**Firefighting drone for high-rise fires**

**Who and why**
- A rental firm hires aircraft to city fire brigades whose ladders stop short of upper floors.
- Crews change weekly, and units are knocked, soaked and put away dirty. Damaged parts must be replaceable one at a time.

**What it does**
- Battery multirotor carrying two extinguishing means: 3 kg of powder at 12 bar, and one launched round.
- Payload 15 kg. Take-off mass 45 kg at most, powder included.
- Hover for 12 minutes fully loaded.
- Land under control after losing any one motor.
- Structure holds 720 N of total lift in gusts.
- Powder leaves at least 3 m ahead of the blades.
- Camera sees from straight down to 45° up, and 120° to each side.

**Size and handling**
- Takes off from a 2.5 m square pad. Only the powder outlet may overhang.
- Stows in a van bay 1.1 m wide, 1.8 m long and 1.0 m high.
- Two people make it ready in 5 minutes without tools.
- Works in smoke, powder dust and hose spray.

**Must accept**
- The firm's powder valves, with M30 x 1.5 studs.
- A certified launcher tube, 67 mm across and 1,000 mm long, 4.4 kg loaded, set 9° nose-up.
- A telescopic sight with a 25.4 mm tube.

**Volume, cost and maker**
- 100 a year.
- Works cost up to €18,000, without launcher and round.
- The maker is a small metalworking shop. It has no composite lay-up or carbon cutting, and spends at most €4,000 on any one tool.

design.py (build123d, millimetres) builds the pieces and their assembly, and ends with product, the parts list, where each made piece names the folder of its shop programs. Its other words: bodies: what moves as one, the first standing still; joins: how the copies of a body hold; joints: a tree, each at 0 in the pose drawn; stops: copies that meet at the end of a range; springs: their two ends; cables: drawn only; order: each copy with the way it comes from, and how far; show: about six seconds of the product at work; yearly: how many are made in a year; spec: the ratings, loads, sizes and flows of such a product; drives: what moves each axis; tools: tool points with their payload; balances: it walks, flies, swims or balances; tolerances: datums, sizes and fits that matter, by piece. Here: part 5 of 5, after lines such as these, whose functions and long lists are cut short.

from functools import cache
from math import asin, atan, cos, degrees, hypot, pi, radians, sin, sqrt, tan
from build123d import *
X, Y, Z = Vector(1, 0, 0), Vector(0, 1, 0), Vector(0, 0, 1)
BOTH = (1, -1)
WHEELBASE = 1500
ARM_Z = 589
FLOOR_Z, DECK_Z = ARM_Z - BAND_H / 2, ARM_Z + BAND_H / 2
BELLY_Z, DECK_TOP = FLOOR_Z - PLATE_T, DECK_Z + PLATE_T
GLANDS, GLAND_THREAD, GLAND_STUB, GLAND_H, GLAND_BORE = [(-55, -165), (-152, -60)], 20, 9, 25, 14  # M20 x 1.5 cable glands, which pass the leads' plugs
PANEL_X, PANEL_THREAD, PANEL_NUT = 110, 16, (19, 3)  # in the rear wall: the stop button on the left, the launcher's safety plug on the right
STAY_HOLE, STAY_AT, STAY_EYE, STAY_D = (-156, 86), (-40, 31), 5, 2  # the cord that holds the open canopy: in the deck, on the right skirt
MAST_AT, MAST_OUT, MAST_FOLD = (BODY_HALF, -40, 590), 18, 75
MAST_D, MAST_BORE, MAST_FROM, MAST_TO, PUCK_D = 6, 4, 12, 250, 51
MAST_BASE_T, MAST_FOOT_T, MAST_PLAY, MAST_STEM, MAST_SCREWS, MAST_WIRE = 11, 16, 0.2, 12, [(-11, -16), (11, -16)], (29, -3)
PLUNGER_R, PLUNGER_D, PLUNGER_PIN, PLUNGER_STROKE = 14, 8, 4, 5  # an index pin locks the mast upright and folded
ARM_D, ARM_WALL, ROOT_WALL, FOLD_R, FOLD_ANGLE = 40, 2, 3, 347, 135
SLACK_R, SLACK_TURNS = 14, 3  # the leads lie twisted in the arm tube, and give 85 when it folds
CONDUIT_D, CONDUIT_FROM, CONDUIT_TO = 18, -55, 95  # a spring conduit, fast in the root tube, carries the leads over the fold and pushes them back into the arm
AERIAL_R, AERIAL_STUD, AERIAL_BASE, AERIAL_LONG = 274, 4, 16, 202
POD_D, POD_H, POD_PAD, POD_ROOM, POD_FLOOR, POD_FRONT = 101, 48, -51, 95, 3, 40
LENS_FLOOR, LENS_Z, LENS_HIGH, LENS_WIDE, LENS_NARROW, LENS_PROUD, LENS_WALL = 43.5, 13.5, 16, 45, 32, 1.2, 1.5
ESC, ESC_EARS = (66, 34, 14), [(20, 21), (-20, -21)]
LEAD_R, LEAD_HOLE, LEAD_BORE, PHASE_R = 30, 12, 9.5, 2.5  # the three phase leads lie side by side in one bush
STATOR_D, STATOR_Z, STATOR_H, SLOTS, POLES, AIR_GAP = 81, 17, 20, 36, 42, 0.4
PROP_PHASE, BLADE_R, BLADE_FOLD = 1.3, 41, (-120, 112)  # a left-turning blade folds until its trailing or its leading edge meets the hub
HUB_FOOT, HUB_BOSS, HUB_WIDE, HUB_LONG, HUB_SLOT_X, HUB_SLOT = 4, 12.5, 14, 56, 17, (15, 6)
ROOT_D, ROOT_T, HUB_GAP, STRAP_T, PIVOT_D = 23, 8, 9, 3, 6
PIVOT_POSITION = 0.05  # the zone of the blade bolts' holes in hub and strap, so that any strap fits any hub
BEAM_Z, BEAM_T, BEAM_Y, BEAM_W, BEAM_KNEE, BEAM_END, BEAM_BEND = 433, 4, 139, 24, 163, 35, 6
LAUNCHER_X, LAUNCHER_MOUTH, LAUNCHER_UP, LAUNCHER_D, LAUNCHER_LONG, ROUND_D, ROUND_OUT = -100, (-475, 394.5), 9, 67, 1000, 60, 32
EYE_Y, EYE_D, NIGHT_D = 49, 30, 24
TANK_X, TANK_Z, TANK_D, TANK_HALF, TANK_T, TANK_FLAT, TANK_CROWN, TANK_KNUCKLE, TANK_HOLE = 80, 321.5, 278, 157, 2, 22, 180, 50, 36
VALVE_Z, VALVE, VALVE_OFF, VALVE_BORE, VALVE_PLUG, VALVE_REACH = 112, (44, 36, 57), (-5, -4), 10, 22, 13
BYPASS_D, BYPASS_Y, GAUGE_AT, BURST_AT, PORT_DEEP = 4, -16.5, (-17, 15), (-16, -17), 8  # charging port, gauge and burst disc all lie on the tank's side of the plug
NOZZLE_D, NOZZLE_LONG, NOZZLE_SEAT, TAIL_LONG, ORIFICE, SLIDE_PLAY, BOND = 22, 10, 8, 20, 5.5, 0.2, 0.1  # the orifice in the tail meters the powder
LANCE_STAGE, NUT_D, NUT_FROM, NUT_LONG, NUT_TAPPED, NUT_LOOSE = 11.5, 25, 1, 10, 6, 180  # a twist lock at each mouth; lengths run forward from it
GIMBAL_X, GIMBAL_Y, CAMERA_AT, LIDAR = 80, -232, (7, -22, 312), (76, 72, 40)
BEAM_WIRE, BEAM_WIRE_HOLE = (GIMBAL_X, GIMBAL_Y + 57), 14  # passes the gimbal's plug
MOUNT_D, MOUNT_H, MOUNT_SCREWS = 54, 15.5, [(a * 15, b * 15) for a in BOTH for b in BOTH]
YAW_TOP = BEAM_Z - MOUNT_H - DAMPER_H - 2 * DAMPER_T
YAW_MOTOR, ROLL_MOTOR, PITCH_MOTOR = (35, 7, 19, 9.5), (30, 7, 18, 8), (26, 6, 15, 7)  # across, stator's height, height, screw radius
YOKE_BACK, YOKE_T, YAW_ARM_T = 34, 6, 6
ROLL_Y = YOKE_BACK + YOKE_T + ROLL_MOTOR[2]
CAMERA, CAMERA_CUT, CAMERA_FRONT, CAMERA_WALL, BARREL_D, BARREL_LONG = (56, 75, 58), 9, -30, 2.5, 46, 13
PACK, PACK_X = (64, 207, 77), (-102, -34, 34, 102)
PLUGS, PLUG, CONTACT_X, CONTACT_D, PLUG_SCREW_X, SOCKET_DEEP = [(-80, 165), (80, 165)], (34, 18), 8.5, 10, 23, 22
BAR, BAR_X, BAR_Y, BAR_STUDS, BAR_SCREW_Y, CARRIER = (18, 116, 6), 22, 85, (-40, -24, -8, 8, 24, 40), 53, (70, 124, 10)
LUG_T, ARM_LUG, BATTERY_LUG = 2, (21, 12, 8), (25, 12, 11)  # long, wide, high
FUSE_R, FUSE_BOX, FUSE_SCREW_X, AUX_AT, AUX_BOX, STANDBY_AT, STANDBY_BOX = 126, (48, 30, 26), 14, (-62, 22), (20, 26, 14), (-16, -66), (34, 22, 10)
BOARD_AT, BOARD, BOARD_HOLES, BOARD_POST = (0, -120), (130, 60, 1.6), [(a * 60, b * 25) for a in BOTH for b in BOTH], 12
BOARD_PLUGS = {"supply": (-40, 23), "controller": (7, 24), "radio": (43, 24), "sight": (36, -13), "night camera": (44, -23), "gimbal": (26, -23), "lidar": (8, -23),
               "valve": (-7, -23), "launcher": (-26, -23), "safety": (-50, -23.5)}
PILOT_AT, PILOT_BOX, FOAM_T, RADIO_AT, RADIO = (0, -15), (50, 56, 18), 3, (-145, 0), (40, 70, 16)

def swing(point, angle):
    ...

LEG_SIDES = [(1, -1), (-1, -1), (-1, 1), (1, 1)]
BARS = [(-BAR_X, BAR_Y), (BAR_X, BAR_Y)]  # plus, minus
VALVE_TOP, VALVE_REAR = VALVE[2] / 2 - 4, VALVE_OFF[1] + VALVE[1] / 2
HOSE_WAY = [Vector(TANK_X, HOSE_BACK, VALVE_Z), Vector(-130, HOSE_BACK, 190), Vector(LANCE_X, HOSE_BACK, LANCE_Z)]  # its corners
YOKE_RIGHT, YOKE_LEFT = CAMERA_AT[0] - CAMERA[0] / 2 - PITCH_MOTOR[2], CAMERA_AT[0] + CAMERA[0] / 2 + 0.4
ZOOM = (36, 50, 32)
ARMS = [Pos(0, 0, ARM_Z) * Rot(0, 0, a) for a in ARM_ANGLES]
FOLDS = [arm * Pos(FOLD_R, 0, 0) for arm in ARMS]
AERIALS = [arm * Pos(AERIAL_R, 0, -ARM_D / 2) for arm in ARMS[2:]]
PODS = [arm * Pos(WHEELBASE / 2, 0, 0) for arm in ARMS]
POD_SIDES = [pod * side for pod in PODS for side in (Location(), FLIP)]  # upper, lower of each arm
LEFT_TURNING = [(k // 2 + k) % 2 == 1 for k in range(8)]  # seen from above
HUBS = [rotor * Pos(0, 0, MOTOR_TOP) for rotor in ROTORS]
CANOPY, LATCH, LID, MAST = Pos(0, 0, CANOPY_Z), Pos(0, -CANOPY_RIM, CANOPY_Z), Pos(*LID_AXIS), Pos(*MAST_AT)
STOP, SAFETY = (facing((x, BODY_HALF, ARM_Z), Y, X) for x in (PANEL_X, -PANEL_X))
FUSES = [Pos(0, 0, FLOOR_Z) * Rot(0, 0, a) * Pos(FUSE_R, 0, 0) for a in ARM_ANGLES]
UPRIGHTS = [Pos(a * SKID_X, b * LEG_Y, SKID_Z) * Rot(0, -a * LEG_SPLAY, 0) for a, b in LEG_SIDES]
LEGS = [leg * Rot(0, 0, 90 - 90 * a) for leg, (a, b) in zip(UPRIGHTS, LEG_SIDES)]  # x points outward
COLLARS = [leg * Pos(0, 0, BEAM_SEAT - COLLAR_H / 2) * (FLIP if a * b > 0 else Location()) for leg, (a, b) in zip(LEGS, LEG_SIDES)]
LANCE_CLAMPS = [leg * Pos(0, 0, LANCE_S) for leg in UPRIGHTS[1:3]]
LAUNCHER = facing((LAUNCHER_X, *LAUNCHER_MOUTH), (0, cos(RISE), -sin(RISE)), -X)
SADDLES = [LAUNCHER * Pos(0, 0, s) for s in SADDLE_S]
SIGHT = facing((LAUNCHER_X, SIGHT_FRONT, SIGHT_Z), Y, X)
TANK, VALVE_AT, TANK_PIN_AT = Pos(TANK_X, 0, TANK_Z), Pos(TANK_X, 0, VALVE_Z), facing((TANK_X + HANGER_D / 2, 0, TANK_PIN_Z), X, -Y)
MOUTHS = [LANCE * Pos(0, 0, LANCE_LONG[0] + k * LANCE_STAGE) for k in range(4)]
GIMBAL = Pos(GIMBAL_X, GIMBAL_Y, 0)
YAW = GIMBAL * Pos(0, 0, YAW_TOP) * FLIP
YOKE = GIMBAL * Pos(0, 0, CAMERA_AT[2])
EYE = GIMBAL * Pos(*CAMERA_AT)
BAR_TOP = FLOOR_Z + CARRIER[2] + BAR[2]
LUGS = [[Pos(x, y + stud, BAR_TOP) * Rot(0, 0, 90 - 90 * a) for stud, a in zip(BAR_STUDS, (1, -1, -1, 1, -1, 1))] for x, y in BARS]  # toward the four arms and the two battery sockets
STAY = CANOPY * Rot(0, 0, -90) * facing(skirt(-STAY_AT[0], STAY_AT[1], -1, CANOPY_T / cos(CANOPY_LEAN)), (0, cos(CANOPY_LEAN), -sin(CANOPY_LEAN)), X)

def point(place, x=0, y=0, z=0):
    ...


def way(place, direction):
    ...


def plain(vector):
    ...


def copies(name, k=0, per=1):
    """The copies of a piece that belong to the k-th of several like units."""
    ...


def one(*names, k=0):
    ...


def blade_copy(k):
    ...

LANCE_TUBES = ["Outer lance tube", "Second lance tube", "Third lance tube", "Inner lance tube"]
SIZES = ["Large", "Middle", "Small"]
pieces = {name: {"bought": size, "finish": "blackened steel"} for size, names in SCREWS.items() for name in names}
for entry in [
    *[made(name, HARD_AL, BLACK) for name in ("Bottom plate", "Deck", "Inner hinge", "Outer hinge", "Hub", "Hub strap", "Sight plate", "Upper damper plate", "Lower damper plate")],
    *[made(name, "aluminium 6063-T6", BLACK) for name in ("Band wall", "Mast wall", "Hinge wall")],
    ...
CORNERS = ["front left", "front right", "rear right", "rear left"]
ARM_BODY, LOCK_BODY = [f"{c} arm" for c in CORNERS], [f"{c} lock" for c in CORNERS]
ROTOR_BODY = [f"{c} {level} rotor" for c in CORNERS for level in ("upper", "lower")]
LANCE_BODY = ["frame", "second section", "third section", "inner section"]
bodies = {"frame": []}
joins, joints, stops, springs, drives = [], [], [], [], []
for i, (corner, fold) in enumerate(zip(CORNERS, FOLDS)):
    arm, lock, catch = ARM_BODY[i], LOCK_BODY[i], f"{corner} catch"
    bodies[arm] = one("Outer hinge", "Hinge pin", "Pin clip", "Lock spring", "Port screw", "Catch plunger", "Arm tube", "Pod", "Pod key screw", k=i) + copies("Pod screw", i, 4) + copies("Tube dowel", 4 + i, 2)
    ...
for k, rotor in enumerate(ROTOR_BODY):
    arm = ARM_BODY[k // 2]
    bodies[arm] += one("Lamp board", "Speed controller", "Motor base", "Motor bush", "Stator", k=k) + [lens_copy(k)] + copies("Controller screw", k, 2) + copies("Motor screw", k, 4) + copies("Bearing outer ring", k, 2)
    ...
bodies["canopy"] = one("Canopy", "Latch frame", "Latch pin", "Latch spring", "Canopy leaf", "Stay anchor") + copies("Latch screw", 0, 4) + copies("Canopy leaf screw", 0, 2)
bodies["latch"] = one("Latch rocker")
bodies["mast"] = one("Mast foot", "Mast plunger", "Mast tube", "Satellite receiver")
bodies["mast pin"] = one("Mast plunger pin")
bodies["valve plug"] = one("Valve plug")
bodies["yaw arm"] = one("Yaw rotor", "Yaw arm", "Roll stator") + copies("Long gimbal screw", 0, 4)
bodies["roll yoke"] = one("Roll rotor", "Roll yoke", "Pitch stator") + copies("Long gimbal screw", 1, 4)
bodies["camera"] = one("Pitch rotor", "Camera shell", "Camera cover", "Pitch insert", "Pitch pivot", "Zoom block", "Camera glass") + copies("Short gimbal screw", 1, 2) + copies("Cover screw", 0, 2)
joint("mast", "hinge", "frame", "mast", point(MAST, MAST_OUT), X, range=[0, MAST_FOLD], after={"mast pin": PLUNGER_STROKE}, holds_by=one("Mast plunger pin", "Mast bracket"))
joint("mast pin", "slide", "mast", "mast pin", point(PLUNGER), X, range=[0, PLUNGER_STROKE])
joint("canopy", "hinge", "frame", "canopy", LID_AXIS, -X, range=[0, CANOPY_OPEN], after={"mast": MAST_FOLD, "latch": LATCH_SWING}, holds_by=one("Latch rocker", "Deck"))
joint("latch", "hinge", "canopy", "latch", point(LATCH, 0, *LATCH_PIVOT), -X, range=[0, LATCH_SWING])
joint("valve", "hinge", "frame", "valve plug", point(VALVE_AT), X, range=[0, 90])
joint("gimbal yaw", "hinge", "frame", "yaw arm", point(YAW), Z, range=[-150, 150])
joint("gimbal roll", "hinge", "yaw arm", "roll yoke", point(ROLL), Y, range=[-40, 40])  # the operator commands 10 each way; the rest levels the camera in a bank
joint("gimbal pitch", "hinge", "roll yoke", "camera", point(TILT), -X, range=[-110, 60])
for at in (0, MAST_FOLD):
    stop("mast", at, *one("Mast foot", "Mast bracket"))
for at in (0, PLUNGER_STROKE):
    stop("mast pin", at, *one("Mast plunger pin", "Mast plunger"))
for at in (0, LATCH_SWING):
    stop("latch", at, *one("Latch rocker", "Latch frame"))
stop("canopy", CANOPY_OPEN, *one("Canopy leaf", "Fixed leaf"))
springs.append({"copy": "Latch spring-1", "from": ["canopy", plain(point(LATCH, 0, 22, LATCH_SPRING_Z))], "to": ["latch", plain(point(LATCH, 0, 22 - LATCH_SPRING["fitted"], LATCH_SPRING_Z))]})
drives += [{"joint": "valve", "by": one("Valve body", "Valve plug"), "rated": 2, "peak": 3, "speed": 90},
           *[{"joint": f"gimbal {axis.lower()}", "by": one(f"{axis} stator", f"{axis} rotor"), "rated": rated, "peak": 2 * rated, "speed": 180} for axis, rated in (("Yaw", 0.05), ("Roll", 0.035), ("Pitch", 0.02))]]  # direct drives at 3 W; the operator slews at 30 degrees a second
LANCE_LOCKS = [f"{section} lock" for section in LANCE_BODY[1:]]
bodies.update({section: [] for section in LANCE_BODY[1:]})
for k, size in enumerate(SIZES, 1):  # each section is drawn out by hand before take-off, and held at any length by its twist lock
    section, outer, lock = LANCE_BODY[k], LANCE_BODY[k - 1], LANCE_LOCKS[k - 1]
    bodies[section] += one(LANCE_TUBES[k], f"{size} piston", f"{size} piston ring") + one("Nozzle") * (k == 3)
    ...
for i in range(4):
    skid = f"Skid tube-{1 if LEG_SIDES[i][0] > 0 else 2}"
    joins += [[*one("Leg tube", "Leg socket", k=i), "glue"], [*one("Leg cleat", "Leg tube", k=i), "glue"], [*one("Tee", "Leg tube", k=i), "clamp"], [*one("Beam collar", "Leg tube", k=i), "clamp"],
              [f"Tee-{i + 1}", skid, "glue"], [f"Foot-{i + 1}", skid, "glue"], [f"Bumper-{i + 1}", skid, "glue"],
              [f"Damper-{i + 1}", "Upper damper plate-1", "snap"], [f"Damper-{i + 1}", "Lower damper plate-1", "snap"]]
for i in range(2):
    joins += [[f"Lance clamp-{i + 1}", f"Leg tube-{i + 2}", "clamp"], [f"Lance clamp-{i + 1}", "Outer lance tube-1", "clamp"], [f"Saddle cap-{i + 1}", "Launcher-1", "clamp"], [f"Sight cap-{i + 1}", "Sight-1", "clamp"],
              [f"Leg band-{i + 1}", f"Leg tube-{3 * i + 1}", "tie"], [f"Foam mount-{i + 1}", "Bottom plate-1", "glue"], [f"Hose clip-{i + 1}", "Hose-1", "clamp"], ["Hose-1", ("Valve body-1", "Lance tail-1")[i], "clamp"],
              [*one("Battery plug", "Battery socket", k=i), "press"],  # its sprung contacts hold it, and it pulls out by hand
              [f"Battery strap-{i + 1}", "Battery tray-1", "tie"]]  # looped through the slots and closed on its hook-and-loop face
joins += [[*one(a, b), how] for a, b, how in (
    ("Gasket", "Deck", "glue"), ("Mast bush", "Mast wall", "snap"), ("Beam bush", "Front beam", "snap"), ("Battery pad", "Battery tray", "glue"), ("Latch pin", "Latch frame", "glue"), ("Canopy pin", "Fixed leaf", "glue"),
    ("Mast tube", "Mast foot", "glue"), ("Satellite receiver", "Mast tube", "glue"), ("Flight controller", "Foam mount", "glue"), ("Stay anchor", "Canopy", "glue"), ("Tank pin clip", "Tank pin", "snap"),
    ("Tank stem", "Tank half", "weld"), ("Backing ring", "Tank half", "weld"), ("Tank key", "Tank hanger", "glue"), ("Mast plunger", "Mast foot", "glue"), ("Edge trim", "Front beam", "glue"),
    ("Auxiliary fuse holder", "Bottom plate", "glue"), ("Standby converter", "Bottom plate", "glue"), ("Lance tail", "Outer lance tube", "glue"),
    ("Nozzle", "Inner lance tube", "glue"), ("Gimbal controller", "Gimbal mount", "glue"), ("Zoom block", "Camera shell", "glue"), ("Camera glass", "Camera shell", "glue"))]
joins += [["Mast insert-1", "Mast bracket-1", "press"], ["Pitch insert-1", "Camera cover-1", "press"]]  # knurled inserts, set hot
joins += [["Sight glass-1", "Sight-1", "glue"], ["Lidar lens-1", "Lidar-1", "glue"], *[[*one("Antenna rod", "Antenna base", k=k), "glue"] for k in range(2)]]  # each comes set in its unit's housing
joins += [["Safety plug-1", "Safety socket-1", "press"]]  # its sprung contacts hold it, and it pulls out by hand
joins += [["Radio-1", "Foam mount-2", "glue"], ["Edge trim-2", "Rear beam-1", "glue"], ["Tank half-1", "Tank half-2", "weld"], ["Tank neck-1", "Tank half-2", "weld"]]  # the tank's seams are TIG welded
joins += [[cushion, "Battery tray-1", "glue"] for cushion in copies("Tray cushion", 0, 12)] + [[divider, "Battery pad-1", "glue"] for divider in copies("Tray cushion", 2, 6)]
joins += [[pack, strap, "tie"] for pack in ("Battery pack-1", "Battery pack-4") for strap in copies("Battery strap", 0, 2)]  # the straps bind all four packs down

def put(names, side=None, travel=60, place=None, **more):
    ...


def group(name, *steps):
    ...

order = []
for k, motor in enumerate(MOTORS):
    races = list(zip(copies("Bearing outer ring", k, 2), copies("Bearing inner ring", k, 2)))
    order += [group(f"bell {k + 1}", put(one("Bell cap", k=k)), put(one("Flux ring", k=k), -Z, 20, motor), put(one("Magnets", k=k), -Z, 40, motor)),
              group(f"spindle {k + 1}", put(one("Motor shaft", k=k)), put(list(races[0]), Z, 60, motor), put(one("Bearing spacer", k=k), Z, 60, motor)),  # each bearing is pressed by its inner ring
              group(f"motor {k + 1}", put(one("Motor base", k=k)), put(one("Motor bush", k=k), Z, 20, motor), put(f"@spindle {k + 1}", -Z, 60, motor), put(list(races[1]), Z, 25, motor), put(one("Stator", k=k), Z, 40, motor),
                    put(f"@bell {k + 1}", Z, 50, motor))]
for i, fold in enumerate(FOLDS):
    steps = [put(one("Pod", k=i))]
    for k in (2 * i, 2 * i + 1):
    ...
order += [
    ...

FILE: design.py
    group("tank", put("Tank half-1"), put("Tank stem-1", Z, 20), put("Backing ring-1", -Z, 20), put("Tank half-2", -Z, 20), put("Tank neck-1", -Z, 20), put("@valve", -Z, 40)),
    group("camera", put("Camera shell-1"), put(one("Pitch stator", "Pitch rotor"), -X, 20), put(copies("Short gimbal screw", 1, 2), X, 70), put("Zoom block-1", path=[[0, 6.5, 0], [70, 0, 0]]), put("Camera glass-1", -Y, 20),
          put("Camera cover-1", X, 20), put("Pitch insert-1", X, 20), put(copies("Cover screw", 0, 2), X, 20)),
    group("yoke", put("Roll yoke-1"), put(one("Roll stator", "Roll rotor"), Y, 20), put(copies("Long gimbal screw", 2, 2), -Y, 20), put("@camera", -Y, 100), put(copies("Long gimbal screw", 3, 2), -X, 30), put("Pitch pivot-1", X, 20)),
    group("gimbal", put(one("Yaw stator", "Yaw rotor")), put("Yaw arm-1", -Z, 20), put(copies("Long gimbal screw", 0, 2), -Z, 20), put("Lower damper plate-1", Z, 20), put(copies("Short gimbal screw", 0, 2), Z, 20),
          put(copies("Damper", 0, 4), Z, 20), put("@yoke", -Y, 130), put(copies("Long gimbal screw", 1, 2), Y, 20)),
    group("sight", put("Sight plate-1"), put(copies("Sight stand", 0, 2), Z), put(copies("Stand screw", 0, 4), -Z, 20)),

    group("front saddle", put("Saddle-1"), put("Night camera-1", -Z, 70, SADDLES[0]), put("Camera set screw-1", X, 10, SADDLES[0])),
    group("front beam", put("Front beam-1"), put("Beam bush-1", Z, 20), put("Edge trim-1", Y, 20), put(copies("Front post", 0, 2), -Z), put(copies("Post cap", 0, 2), Z), put(copies("Post screw", 0, 2), Z), put(copies("Sight standoff", 0, 2), Z), put(copies("Standoff screw", 0, 2), -Z, 20),
          put("@front saddle", -Z, 80), put("Saddle pivot screw-1", -X, 20, SADDLES[0]), put("Saddle knob-1", X, 20, SADDLES[0])),
    group("rear beam", put("Rear beam-1"), put("Edge trim-2", -Y, 20), put(copies("Rear post", 0, 2), -Z), put(copies("Post cap", 1, 2), Z), put(copies("Post screw", 1, 2), Z), put(copies("Sight standoff", 1, 2), Z), put(copies("Standoff screw", 1, 2), -Z, 20),
          put("Saddle-2", -Z, 80), put("Saddle pivot screw-2", -X, 20, SADDLES[1]), put("Saddle knob-2", X, 20, SADDLES[1])),
    group("payload frame", put("@sight"), put("@front beam", -Z), put("@rear beam", -Z), put(copies("Standoff screw", 1, 4), Z, 20), put(one("Sight", "Sight glass"), Z), put(copies("Sight cap", 0, 2), Z), put(copies("Sight screw", 0, 4), Z)),
]
inner = None
for k in (3, 2, 1):
    size = SIZES[k - 1]
    order.append(group(LANCE_BODY[k], put(one(LANCE_TUBES[k])), *([put(inner, Y, 1250), put(one(f"{SIZES[k]} guide"), -Y, 80)] if inner else []), put(one(f"{size} piston"), Y, 40), put(one(f"{size} piston ring"), Y, 20)))
    inner = f"@{LANCE_BODY[k]}"
order += [
    group("lance", put("Outer lance tube-1"), put(inner, Y, 1250), put("Large guide-1", -Y, 80), put("Lance tail-1", Y, 40)),
    put("Bottom plate-1"), put(copies("Cable gland", 0, 2), -Z, 20), put(copies("Gland nut", 0, 2), Z, 20), put(copies("Spacer", 0, 6), Z), put(copies("Spacer screw", 0, 6), -Z, 20),
    put(copies("Board post", 0, 4), Z), put(copies("Board screw", 0, 4), -Z, 20), put("Payload board-1", Z), put(copies("Board screw", 1, 4), Z),
    put("@bus", Z), put(copies("Carrier screw", 0, 2), -Z, 20), put(copies("Foam mount", 0, 2), Z), put(one("Flight controller", "Radio"), Z),
    put(copies("Fuse holder", 0, 4) + one("Auxiliary fuse holder", "Standby converter"), Z), put(copies("Fuse holder screw", 0, 8), -Z, 20), put("@hanger", -Z), put(copies("Hanger screw", 0, 4), Z),
    *[put(f"@arm {i + 1}", Z, 120) for i in range(4)], put(copies("Root screw", 0, 16), -Z, 20),
    put(copies("Leg socket", 0, 4), -Z), put(copies("Leg socket screw", 0, 16), Z),
    put(copies("Band wall", 0, 2) + one("Mast wall"), Z), put("@rear wall", Z), put(copies("Wall screw", 0, 8), -Z, 20), put("Mast bush-1", -X, 15),
    put("@deck", Z), put(copies("Root screw", 1, 16) + copies("Wall screw", 1, 8), Z, 20), put(one("Gasket", "Battery tray"), Z), put(copies("Spacer screw", 1, 6), Z),
    put("Battery pad-1", Z), put(copies("Tray cushion", 0, 18), Z), *[put(pack, Z, 100) for pack in copies("Battery pack", 0, 4)], put(copies("Battery strap", 0, 2), in_place="threaded"), put(copies("Battery plug", 0, 2), Z),
    put("Fixed leaf-1", Y, 20), put(copies("Fixed leaf screw", 0, 2), Y, 20), put("@canopy", path=[[0, -2.6, 0], [0, 0, 140]]), put("Canopy pin-1", X, 90),
    put("Mast bracket-1", X, 20), put(copies("Mast bracket screw", 0, 2), X, 30), put("Mast insert-1", X, 30), put("@mast", X, 40), put("Mast pivot-1", X, 30), put("Safety plug-1", Y, 20),
    *[put(one("Antenna base", "Antenna rod", k=k), -Z, 20) for k in range(2)], put("@payload frame", -Z, 200),
]
for i, leg in enumerate(LEGS):
    order += [put(one("Leg tube", k=i), -Z, 200, leg), put(one("Beam collar", k=i), -Z, 480, leg), put(one("Collar screw", k=i), X, 20, COLLARS[i]), put(copies("Beam screw", i, 2), Z, 16, leg)]
    if i in (1, 2):
        order += [put(f"Lance clamp-{i}", -Z, 340, leg), put(f"Lance clamp screw-{2 * i - 1}", -Y, 20)]
    order += [put(one("Leg cleat", k=i), -X, 20, leg), put(one("Tee", k=i), -Z, 70, leg), put(one("Tee screw", k=i), -X, 20, UPRIGHTS[i])]
order += [
    put(copies("Skid tube", 0, 2), -Y, 620), put(copies("Bumper", 0, 2), -Y, 180), put(copies("Bumper", 1, 2), Y, 180), put(copies("Foot", 0, 2), -Y), put(copies("Foot", 1, 2), Y), put(copies("Leg band", 0, 2), in_place="tied"),
    put("@lance", Y, 1250), *[put(f"Lance clamp screw-{2 * i + 2}", Z, 20, LANCE_CLAMPS[i]) for i in range(2)],
    *[put(f"{size} {name}-1", -Y, 60) for size in SIZES for name in ("collet", "lance nut")], put("Nozzle-1", -Y, 40),
    put(one("Launcher", "Extinguishing round"), -Y, 100, LAUNCHER), put(copies("Saddle cap", 0, 2), -Y, 60, LAUNCHER), put(copies("Saddle screw", 0, 4), -Y, 30, LAUNCHER),
    put("@tank", -Z, 560), put("Tank pin-1", X, 55), put("Tank pin clip-1", Y, 35),
    group("hose", put("Hose-1"), put(copies("Hose clip", 0, 2), -Y, 20)), put("@hose", Y, 25),
    group("gimbal mount", put("Gimbal mount-1"), put("Gimbal controller-1", Z, 20)),
    put(one("Lidar", "Lidar lens"), Z, 30), put("@gimbal mount", -Z), put("Upper damper plate-1", -Z), put(copies("Mount screw", 0, 4), -Z), put("@gimbal", -Z, 40),
]
for k, hub in enumerate(HUBS):  # each propeller is built and balanced on the bench
    pair = (2 * k, 2 * k + 1)
    order += [*[group(f"blade {n + 1}", put(blade_copy(n)), *[put(washer, s * Z, 10, hub) for washer, s in zip(copies("Blade washer", n, 2), BOTH)]) for n in pair],
              group(f"propeller {k + 1}", put(one("Hub", k=k)), put(copies("Wave washer", k, 2), Z, 20, hub), *[put(f"@blade {n + 1}", Z, 20, hub) for n in pair], put(one("Hub strap", k=k), Z, 20, hub), put(copies("Blade bolt", k, 2), Z, 40, hub)),
              put(f"@propeller {k + 1}", Z, 20, hub), put(copies("Hub screw", k, 4) + one("Centre screw", k=k), Z, 40, hub)]

# Rails and circuits
#   45.6 V: two strings of two 22.8 V 16 Ah packs, each pack with its 350 A fuse, each string on 25 mm2 leads through its own keyed 400 A plug (the hard isolators) to the bus bars.
#     All motors together draw 124 A in hover, 460 A at full throttle and 640 A at their declared peak: 320 A a string.
#   Stop button, in the rear wall: it breaks the enable loop of all four packs, through the plugs' signal pins, and their switches cut the drives and every other rail. It stays down while the canopy is open.
#   Battery gauge: each pack sends its volts, current, charge and heat by CAN, through the signal pins, to the flight controller, which warns, returns and lands.
#   Each rotor motor: an 80 A sensorless controller in its pod, fed behind an 80 A fuse of its own by a pair of 6 mm2 silicone wires, with a signal lead from the flight controller and three 4 mm2 silicone phase leads; it feeds its 12 V lamp board.
#   The payload board has a 5 A fuse, and the standby converter a 2 A fuse, beside the plus bar.
#   Flight 12 V 1 A: a fused converter on the payload board, for the radio alone. 5 V 1 A: its regulator, for flight controller and satellite receiver. Standby 5 V 3 A: the flight controller's second input.
#   Payload 12 V 3 A: a second fused converter, for gimbal controller, lidar, night camera, sight, valve and launcher; a short there leaves the flight rails up.
#   Gimbal controller and lidar talk to the flight controller by CAN, and the video of cameras and sight goes to the radio, both across the payload board.
#   Valve: a low-side switch on the payload board, off by default. Launcher: the safety plug in the rear wall, an arming relay that shorts the igniter at rest, and a low-side switch, in series,
#     the last two on separate pins of the flight controller. Valve, launcher and safety lead have plugs of three different families.
#   Gimbal motors and their encoders, and the zoom block: from the gimbal controller, through the slip ring of each motor. There are no brakes and no fans.
cables = []


def lead(d, colour, *stations, stuff="rubber"):
    """Stations are (body, point, direction)."""
    cables.append({"d": d, "finish": f"{colour} {stuff}", "through": [[body, plain(Vector(at)), plain(Vector(heading).normalized())] for body, at, heading in stations]})


def fixed(*stations):
    return [("frame", at, heading) for at, heading in stations]


def twisted(y, z, t):
    """A lead's place in the arm tube, at the share t of its way from the fold to its speed controller."""
    spread = 1 + 0.6 * t
    grow, turns = spread + (SLACK_R / hypot(y, z) - spread) * sin(pi * t) ** 2, SLACK_TURNS * t * t * (3 - 2 * t)
    return Vector(FOLD_R + CONDUIT_TO + t * (WHEELBASE / 2 - ESC[0] / 2 - FOLD_R - CONDUIT_TO), *swing((grow * y, grow * z), 360 * turns))


def over_fold(i, y, z):
    return [(body, point(FOLDS[i], x, y, z), way(FOLDS[i], X)) for body, x in (("frame", CONDUIT_FROM), ("frame", -6), (ARM_BODY[i], 2), (ARM_BODY[i], CONDUIT_TO))]


def through_arm(i, y, z):
    """From the root's mouth, past the fold, to a speed controller."""
    slack = [(ARM_BODY[i], point(ARMS[i], *twisted(y, z, k / 24)), way(ARMS[i], twisted(y, z, k / 24 + 0.001) - twisted(y, z, k / 24 - 0.001))) for k in range(25)]
    return [("frame", point(ARMS[i], 180, y, z), way(ARMS[i], X)), *over_fold(i, y, z)[:-1], *slack]


def board_plug(name):
    return Vector(*BOARD_PLUGS[name], 0) + Vector(*BOARD_AT, FLOOR_Z + BOARD_POST + BOARD[2])


PILOT_Z, OVER_BARS, OVER_GLANDS, UNDER_GLANDS = FLOOR_Z + FOAM_T + PILOT_BOX[2] / 2, BAR_TOP + ARM_LUG[2] + 5, BELLY_Z + GLAND_STUB + 3, BELLY_Z - GLAND_H - 2
PHASE_WIRE, MOTOR_WIRE, BATTERY_WIRE = 4.2, 5.2, 10.5  # 4, 6 and 25 mm2
for i, (a, b) in enumerate(LEG_SIDES):
    out = way(ARMS[i], X)
    lead(CONDUIT_D, "black", *over_fold(i, 0, 0), stuff="plastic")
    for up in BOTH:
        for pole, colour in enumerate(("red", "black")):
            lug, level = LUGS[pole][i], ARM_Z - 4 + 13 * pole
            start = [(point(lug, ARM_LUG[0], 3 * up, ARM_LUG[2] / 2), way(lug, X))]
            if a * BARS[pole][0] < 0:  # over the other bar
                start.append(((a * (BAR_X + 10), point(lug, y=3 * up).Y, OVER_BARS), a * X))
            if b < 0:
                start.append(((a * (70 + 3 * up), -10, level), -Y))
            inlet, outlet = ((point(FUSES[i], s * FUSE_BOX[0] / 2, 3 * up * a * -b, level - FLOOR_Z), out) for s in (-1, 1))
            if b > 0:  # the rear holders are fed from the side
                inlet = point(FUSES[i], -14 + 4 * up * a, a * FUSE_BOX[1] / 2, level - FLOOR_Z), a * X
            if pole:  # minus passes over the fuse holder
                lead(MOTOR_WIRE, colour, *fixed(*start, inlet, outlet), *through_arm(i, -3, 3 * up))
            else:
                lead(MOTOR_WIRE, colour, *fixed(*start, inlet))
                lead(MOTOR_WIRE, colour, *fixed(outlet), *through_arm(i, 3, 3 * up))
        start = Vector(a * PILOT_BOX[0] / 2, PILOT_AT[1] + 8 * b + 2 * up, PILOT_Z)
        lead(2.5, "white", *fixed((start, a * X), ((a * 62, b * 46, DECK_Z - 7), (a * 0.5, b, 0)), (point(FUSES[i], 10, 9 * up, FUSE_BOX[2] + 8), out)), *through_arm(i, 0, 7 * up))
for k, side in enumerate(POD_SIDES):
    arm = ARM_BODY[k // 2]
    for x, y in (swing((PHASE_R, 0), a) for a in (60, 180, 300)):
        lead(PHASE_WIRE, "black", *[(arm, point(side, LEAD_R + x, y, z), way(side, Z)) for z in (POD_FLOOR / 2 + ESC[2], POD_H / 2 + STATOR_Z - 3)])
    lead(2, "red", *[(arm, point(side, x, 0, LENS_Z), way(side, X)) for x in (ESC[0] / 2, LENS_FLOOR)])
for i in (2, 3):
    a = LEG_SIDES[i][0]
    across = [((-105, 70, 606), (0.2, 1, 0))] if a < 0 else [((-95, 25, 607), X), ((60, 25, 607), X), ((105, 95, 600), (0.5, 1, 0))]
    lead(3, "grey", *fixed(((RADIO_AT[0] + RADIO[0] / 2, 10 - 5 * a, 575), X), *across, *[(point(ARMS[i], r, 0, z), way(ARMS[i], X)) for r, z in ((180, 11), (AERIAL_R - 40, 11))],
                           (point(ARMS[i], AERIAL_R - 12, 10, 0), way(ARMS[i], (1, 0, -0.6))), (point(AERIALS[i - 2], z=AERIAL_STUD), -Z)))
PACK_END, PLUG_TOP, SOCKET_Z = PACK[1] / 2, DECK_TOP + 32, DECK_TOP - SOCKET_DEEP + 7
for k, (x, y) in enumerate(PLUGS):
    s = 2 * k - 1
    outer, inner = (PACK_X[0], PACK_X[1]) if s < 0 else (PACK_X[3], PACK_X[2])
    for pole, colour in enumerate(("red", "black")):  # plus is the right contact of each plug, and the right bar
        lug, near = LUGS[pole][4 + k], pole == k
        contact = x + (2 * pole - 1) * CONTACT_X
        lead(BATTERY_WIRE, colour, *fixed(((outer - s * 10 if near else inner + s * 18, PACK_END, 690), Y), ((contact, y, PLUG_TOP), -Z)))
        start = ((contact, y - PLUG[1] / 2, SOCKET_Z), -Y) if near else ((x - s * PLUG[0] / 2, y - 2, SOCKET_Z), -s * X)
        lead(BATTERY_WIRE, colour, *fixed(start, (point(lug, BATTERY_LUG[0], 0, BATTERY_LUG[2] / 2), -way(lug, X))))
    lead(BATTERY_WIRE, "blue", *fixed(((outer, PACK_END, 660), Y), (((outer + inner) / 2, PACK_END + 34, 660), -s * X), ((inner, PACK_END, 660), -Y)))  # series link
    for pack, shift in ((outer + s * 14, s), (inner - s * 6, -s)):  # gauge and enable loop
        lead(3, "grey", *fixed(((pack, PACK_END, 696), Y), ((x + 1.5 * shift, y + 6, PLUG_TOP), -Z)))
    lead(3, "grey", *fixed(((x, y, DECK_TOP - SOCKET_DEEP), -Z), ((s * 56, 130, FLOOR_Z + 4), -Y), ((s * 44, 26, FLOOR_Z + 4), -Y), ((s * PILOT_BOX[0] / 2, 6, PILOT_Z - 4), -s * X)))
lead(3, "red", *fixed((point(STOP, -PANEL_THREAD / 2 + 0.5, 0, -24), -X), ((PLUGS[1][0] + 10, PLUGS[1][1] + 4, ARM_Z - 5), -X), ((PLUGS[1][0], PLUGS[1][1] + 4, DECK_TOP - SOCKET_DEEP), Z)))
lead(3, "red", *fixed(*[((x - s * PLUG[0] / 2, y + 6, SOCKET_Z + 6), X) for (x, y), s in zip(PLUGS, (-1, 1))]))
lead(3, "black", *fixed((point(SAFETY, z=-18), -Y), ((14 - PANEL_X, 166, 578), (1, -1, -0.3)), ((-58, 100, FLOOR_Z + 4), -Y), ((-84, 30, FLOOR_Z + 4), -Y), ((-56, -70, 598), (0.3, -1, 0.2)), ((-50, -120, 606), -Y), (board_plug("safety"), -Z)))
AUX_Z, STANDBY_Z, FEED_LUG = FLOOR_Z + AUX_BOX[2] - 5, FLOOR_Z + STANDBY_BOX[2] / 2, [point(LUGS[pole][1], ARM_LUG[0], 0, ARM_LUG[2] - 1) for pole in (0, 1)]
AUX_IN, AUX_OUT = (Vector(AUX_AT[0], AUX_AT[1] + s * AUX_BOX[1] / 2, AUX_Z) for s in BOTH)
STANDBY_IN = Vector(STANDBY_AT[0] - STANDBY_BOX[0] / 2, STANDBY_AT[1], STANDBY_Z)
lead(3, "red", *fixed((FEED_LUG[0], -X), (AUX_IN, -Y)))
for shift, goal in ((-3, [((-62, -70, 604), (0.4, -1, 0.2)), (board_plug("supply"), -Z)]), (3, [((-58, -50, AUX_Z), -Y), (STANDBY_IN, X)])):
    lead(2.5, "red", *fixed((AUX_OUT + X * shift, -Y), *[(Vector(at) - Z * 1.5, heading) for at, heading in goal[:-1]], (goal[-1][0] - (X * 2.5 if shift < 0 else Y * 3), goal[-1][1])))
    lead(2.5, "black", *fixed((FEED_LUG[1], -X), ((-BAR_X - 10, FEED_LUG[1].Y - 6, OVER_BARS + 3), (-1, -0.4, 0)), ((-56 + shift, 0, 594), -Y), *[(Vector(at) + Z * 1.5, heading) for at, heading in goal[:-1]], (goal[-1][0] + (X * 2.5 if shift < 0 else Y * 3), goal[-1][1])))
lead(3, "grey", *fixed(((STANDBY_AT[0], STANDBY_AT[1] + STANDBY_BOX[1] / 2, STANDBY_Z + 2), Y), ((STANDBY_AT[0], PILOT_AT[1] - PILOT_BOX[1] / 2, STANDBY_Z + 3), Y)))
lead(3, "grey", *fixed((board_plug("radio"), Z), ((24, -84, 603), (-1, 0.4, 0)), ((-40, -62, 590), (-1, 0.3, -0.2)), ((RADIO_AT[0] + RADIO[0] / 2, -28, 575), -X)))
lead(3, "grey", *fixed((board_plug("controller"), Z), ((8, -72, 596), Y), ((8, PILOT_AT[1] - PILOT_BOX[1] / 2, PILOT_Z), Y)))
lead(3, "grey", *fixed(((-PILOT_BOX[0] / 2, PILOT_AT[1], PILOT_Z), -X), ((RADIO_AT[0] + RADIO[0] / 2, PILOT_AT[1], PILOT_Z), -X)))
lead(2, "black", *fixed(((PILOT_BOX[0] / 2, PILOT_AT[1], PILOT_Z), X), (point(MAST, -20, *MAST_WIRE), X), (point(MAST, 5, *MAST_WIRE), X)),
     ("mast", point(MAST, MAST_OUT, 11, 5.5), -Y), ("mast", point(MAST, MAST_OUT, 0, MAST_FROM + 2), Z), ("mast", point(MAST, MAST_OUT, 0, MAST_TO), Z))


def drop(plug, k, dx, dy, *stations):
    """From a plug of the payload board, out through a gland."""
    (x, y), start = GLANDS[k], board_plug(plug)
    over = [((-60, -126 + dy, 602), (-1, 0.6, 0)), ((-130, -72 + dy, 604), (-1, 0.4, -0.2))] if k else [((-28, -162 + dy, 603), (-1, -0.2, 0))]
    lead(3, "black", *fixed((start, Z), *over, ((x + dx, y + dy, OVER_GLANDS), -Z), ((x + dx, y + dy, UNDER_GLANDS), -Z), *stations))


ALONG_BEAM = [[((-48 + dz, -162, 480), (0.1, 0.1, -1)), *[((x, -BEAM_Y - 9, BEAM_Z + BEAM_T + 2 + dz), X) for x in (-15, 25)]] for dz in (0, 3)]
drop("lidar", 0, -2, -2, *ALONG_BEAM[1], ((GIMBAL_X - 20, GIMBAL_Y + 5 + LIDAR[1] / 2, 447), -Y))
drop("gimbal", 0, 2, 2, *ALONG_BEAM[0], ((GIMBAL_X - 12, -167, BEAM_Z + 19), (1, -0.7, 0)), ((*BEAM_WIRE, BEAM_Z + 7), -Z), ((*BEAM_WIRE, BEAM_Z - 3), -Z), *[((GIMBAL_X, GIMBAL_Y + y, BEAM_Z - z), -Y) for y, z in ((47, 12.5), (28, 10), (17, 10))])
drop("night camera", 1, 2, -2, ((-150, -62, 450), -Z), (point(SADDLES[0], 0, EYE_Y, 46), way(LAUNCHER, -Z)))
drop("launcher", 1, 2, 2, ((-156, -45, 400), -Z), (point(LAUNCHER, LAUNCHER_D / 2, 0, 450), X))
drop("valve", 1, -2, 2, ((-150, -30, 518), Y), ((-140, 30, 545), (0.4, 1, 0.3)), ((-100, 66, 555), X), *[((TANK_X - 0.7 * r, 0.7 * r, z), (0.7 * out, -0.7 * out, -1)) for r, z, out in ((150, 470, 0), (146, 240, 0), (122, 180, 1.3))],
     ((TANK_X - VALVE[0] / 2 - 26, VALVE_REAR, VALVE_Z + 15), -Y))
drop("sight", 1, -2, -2, ((-150, -36, 505), Y), ((-148, 60, 500), Y), ((-125, 120, 520), X), (point(SIGHT, 0, 0, 330), -Y))
lead(3, "black", *fixed((point(GIMBAL, z=BEAM_Z - MOUNT_H + 2), -Z), (point(YAW), -Z)))
ARM_UNDER = YAW_TOP - YAW_MOTOR[2]
lead(3, "black", *[("yaw arm", point(GIMBAL, *at), heading) for at, heading in (((0, 0, ARM_UNDER), -Z), ((0, 10, ARM_UNDER - 9), Y), ((0, 40, ARM_UNDER - 9), Y), ((0, ROLL_Y - 3.5, ARM_UNDER - 25), -Z), ((0, ROLL_Y - 3.5, CAMERA_AT[2] + ROLL_MOTOR[0] / 2), -Z))])
lead(3, "black", *[("roll yoke", point(YOKE, *at), heading) for at, heading in (((-ROLL_MOTOR[0] / 2, YOKE_BACK + 11, 0), -X), ((-33, YOKE_BACK + 7, 10), (-1, -0.7, 0.5)), ((YOKE_RIGHT - 1, 20, 12), -Y), ((YOKE_RIGHT + 3, CAMERA_AT[1] + 10, 8.3), (0, -1, -0.3)))])
lead(3, "black", *[("camera", point(EYE, x), X) for x in (-CAMERA[0] / 2, -ZOOM[0] / 2 - 3)])
lead(STAY_D, "black", ("frame", (*STAY_HOLE, DECK_Z), Z),  # the stay cord, knotted at both ends, 305 long
     *[("canopy", at, heading) for at, heading in (((-156, 66, 636), -Y), ((-150, -94, 630), -Y), ((-166, -110, 634), -X), ((-182, -94, 640), Y), (point(STAY, 4, 0, STAY_EYE), Y), (point(STAY, -4, 0, STAY_EYE), Y))], stuff="fabric")

SPIN = {rotor: (1 if left else -1) for rotor, left in zip(ROTOR_BODY, LEFT_TURNING)}


def spun(turns):
    return {rotor: 360 * turns * sense for rotor, sense in SPIN.items()}


def folded(i, share):
    fold = next(j for j in joints if j["name"] == f"{CORNERS[i]} fold")
    return {name: value * share for name, value in fold["after"].items()}


ALL_STOWED = {name: value for i in range(4) for name, value in folded(i, 1).items()}
NECK_MOUTH, NOZZLE_MOUTH, CHARGING_WAY = plain(point(VALVE_AT, z=VALVE[2] / 2 + 12)), plain(point(MOUTHS[3], z=NOZZLE_LONG - 2)), plain(point(VALVE_AT, z=BURST_AT[1]))
HOSE_MIDDLE = plain((HOSE_WAY[0] + HOSE_WAY[1]) / 2)
VALVE_WAYS = {"open": {"valve": 90}, "shut": {"valve": 0}}
product = {
    "name": "Coaxial eight-rotor firefighting drone",
    "yearly": 100,
    "pieces": pieces, "bodies": bodies, "joins": joins, "joints": joints, "stops": stops, "springs": springs, "drives": drives, "cables": cables, "order": order,
    "tools": [{"on": "Tank hanger-1", "at": plain(point(TANK)), "payload_kg": 15}],
    "balances": True,
    "tolerances": {"Hub": {"features": [{"at": [s * BLADE_R, 0, HUB_BOSS / 2], "position": PIVOT_POSITION} for s in BOTH]},
                   "Hub strap": {"features": [{"at": [s * BLADE_R, 0, STRAP_T / 2], "size": "H7", "position": PIVOT_POSITION} for s in BOTH]}},
    "spec": {"grams": 42000,  # the take-off mass of 45 kg less 3 kg of powder
             "volts": 45.6, "mates": [["Tank neck-1", "M30x1.5"]], "loads": [{"in": "Tank half-1", "bar": 12}, {"on": "Pod-1", "newtons": 180, "way": [0, 0, 1], "at": plain(point(PODS[0]))}],
             "flows": [{"of": "nitrogen", "bar": 12, "bore": bore, "in": start, "out": end, **valve} for start, end, bore, valve in (  # charging; the whole way out, and its legs before and after a point between the hose's first two bends
                 (CHARGING_WAY, NECK_MOUTH, 2, {}), (NECK_MOUTH, NOZZLE_MOUTH, 5, VALVE_WAYS), (NECK_MOUTH, HOSE_MIDDLE, 5, VALVE_WAYS), (HOSE_MIDDLE, NOZZLE_MOUTH, 5, {}))]},
    "show": [
        {"move": {f"{c} catch": PLUNGER_STROKE for c in CORNERS}, "seconds": 0.2},
        {"move": ALL_STOWED, "seconds": 0.4},
        {"move": {f"{c} fold": FOLD_ANGLE for c in CORNERS}, "seconds": 0.9},
        {"move": {f"{c} fold": 0 for c in CORNERS}, "seconds": 0.9},
        {"move": {**{name: 0 for name in ALL_STOWED if "catch" not in name}, **{lock: NUT_LOOSE for lock in LANCE_LOCKS}}, "seconds": 0.6},
        {"move": {**{section: 250 for section in LANCE_BODY[1:]}, **{f"{c} catch": 0 for c in CORNERS}}, "seconds": 0.6},
        {"move": {lock: 0 for lock in LANCE_LOCKS}, "seconds": 0.2},
        {"move": {**spun(2), "gimbal yaw": 60, "gimbal pitch": -45, "gimbal roll": 20}, "seconds": 1.3, "steady": True, "light": True},
        {"move": {**spun(4), "gimbal yaw": -30, "gimbal pitch": 10, "gimbal roll": -20}, "seconds": 1.1, "steady": True},
        {"move": {**spun(5), "gimbal yaw": 0, "gimbal pitch": 0, "gimbal roll": 0, "valve": 90}, "seconds": 0.7, "steady": True},
    ],
}
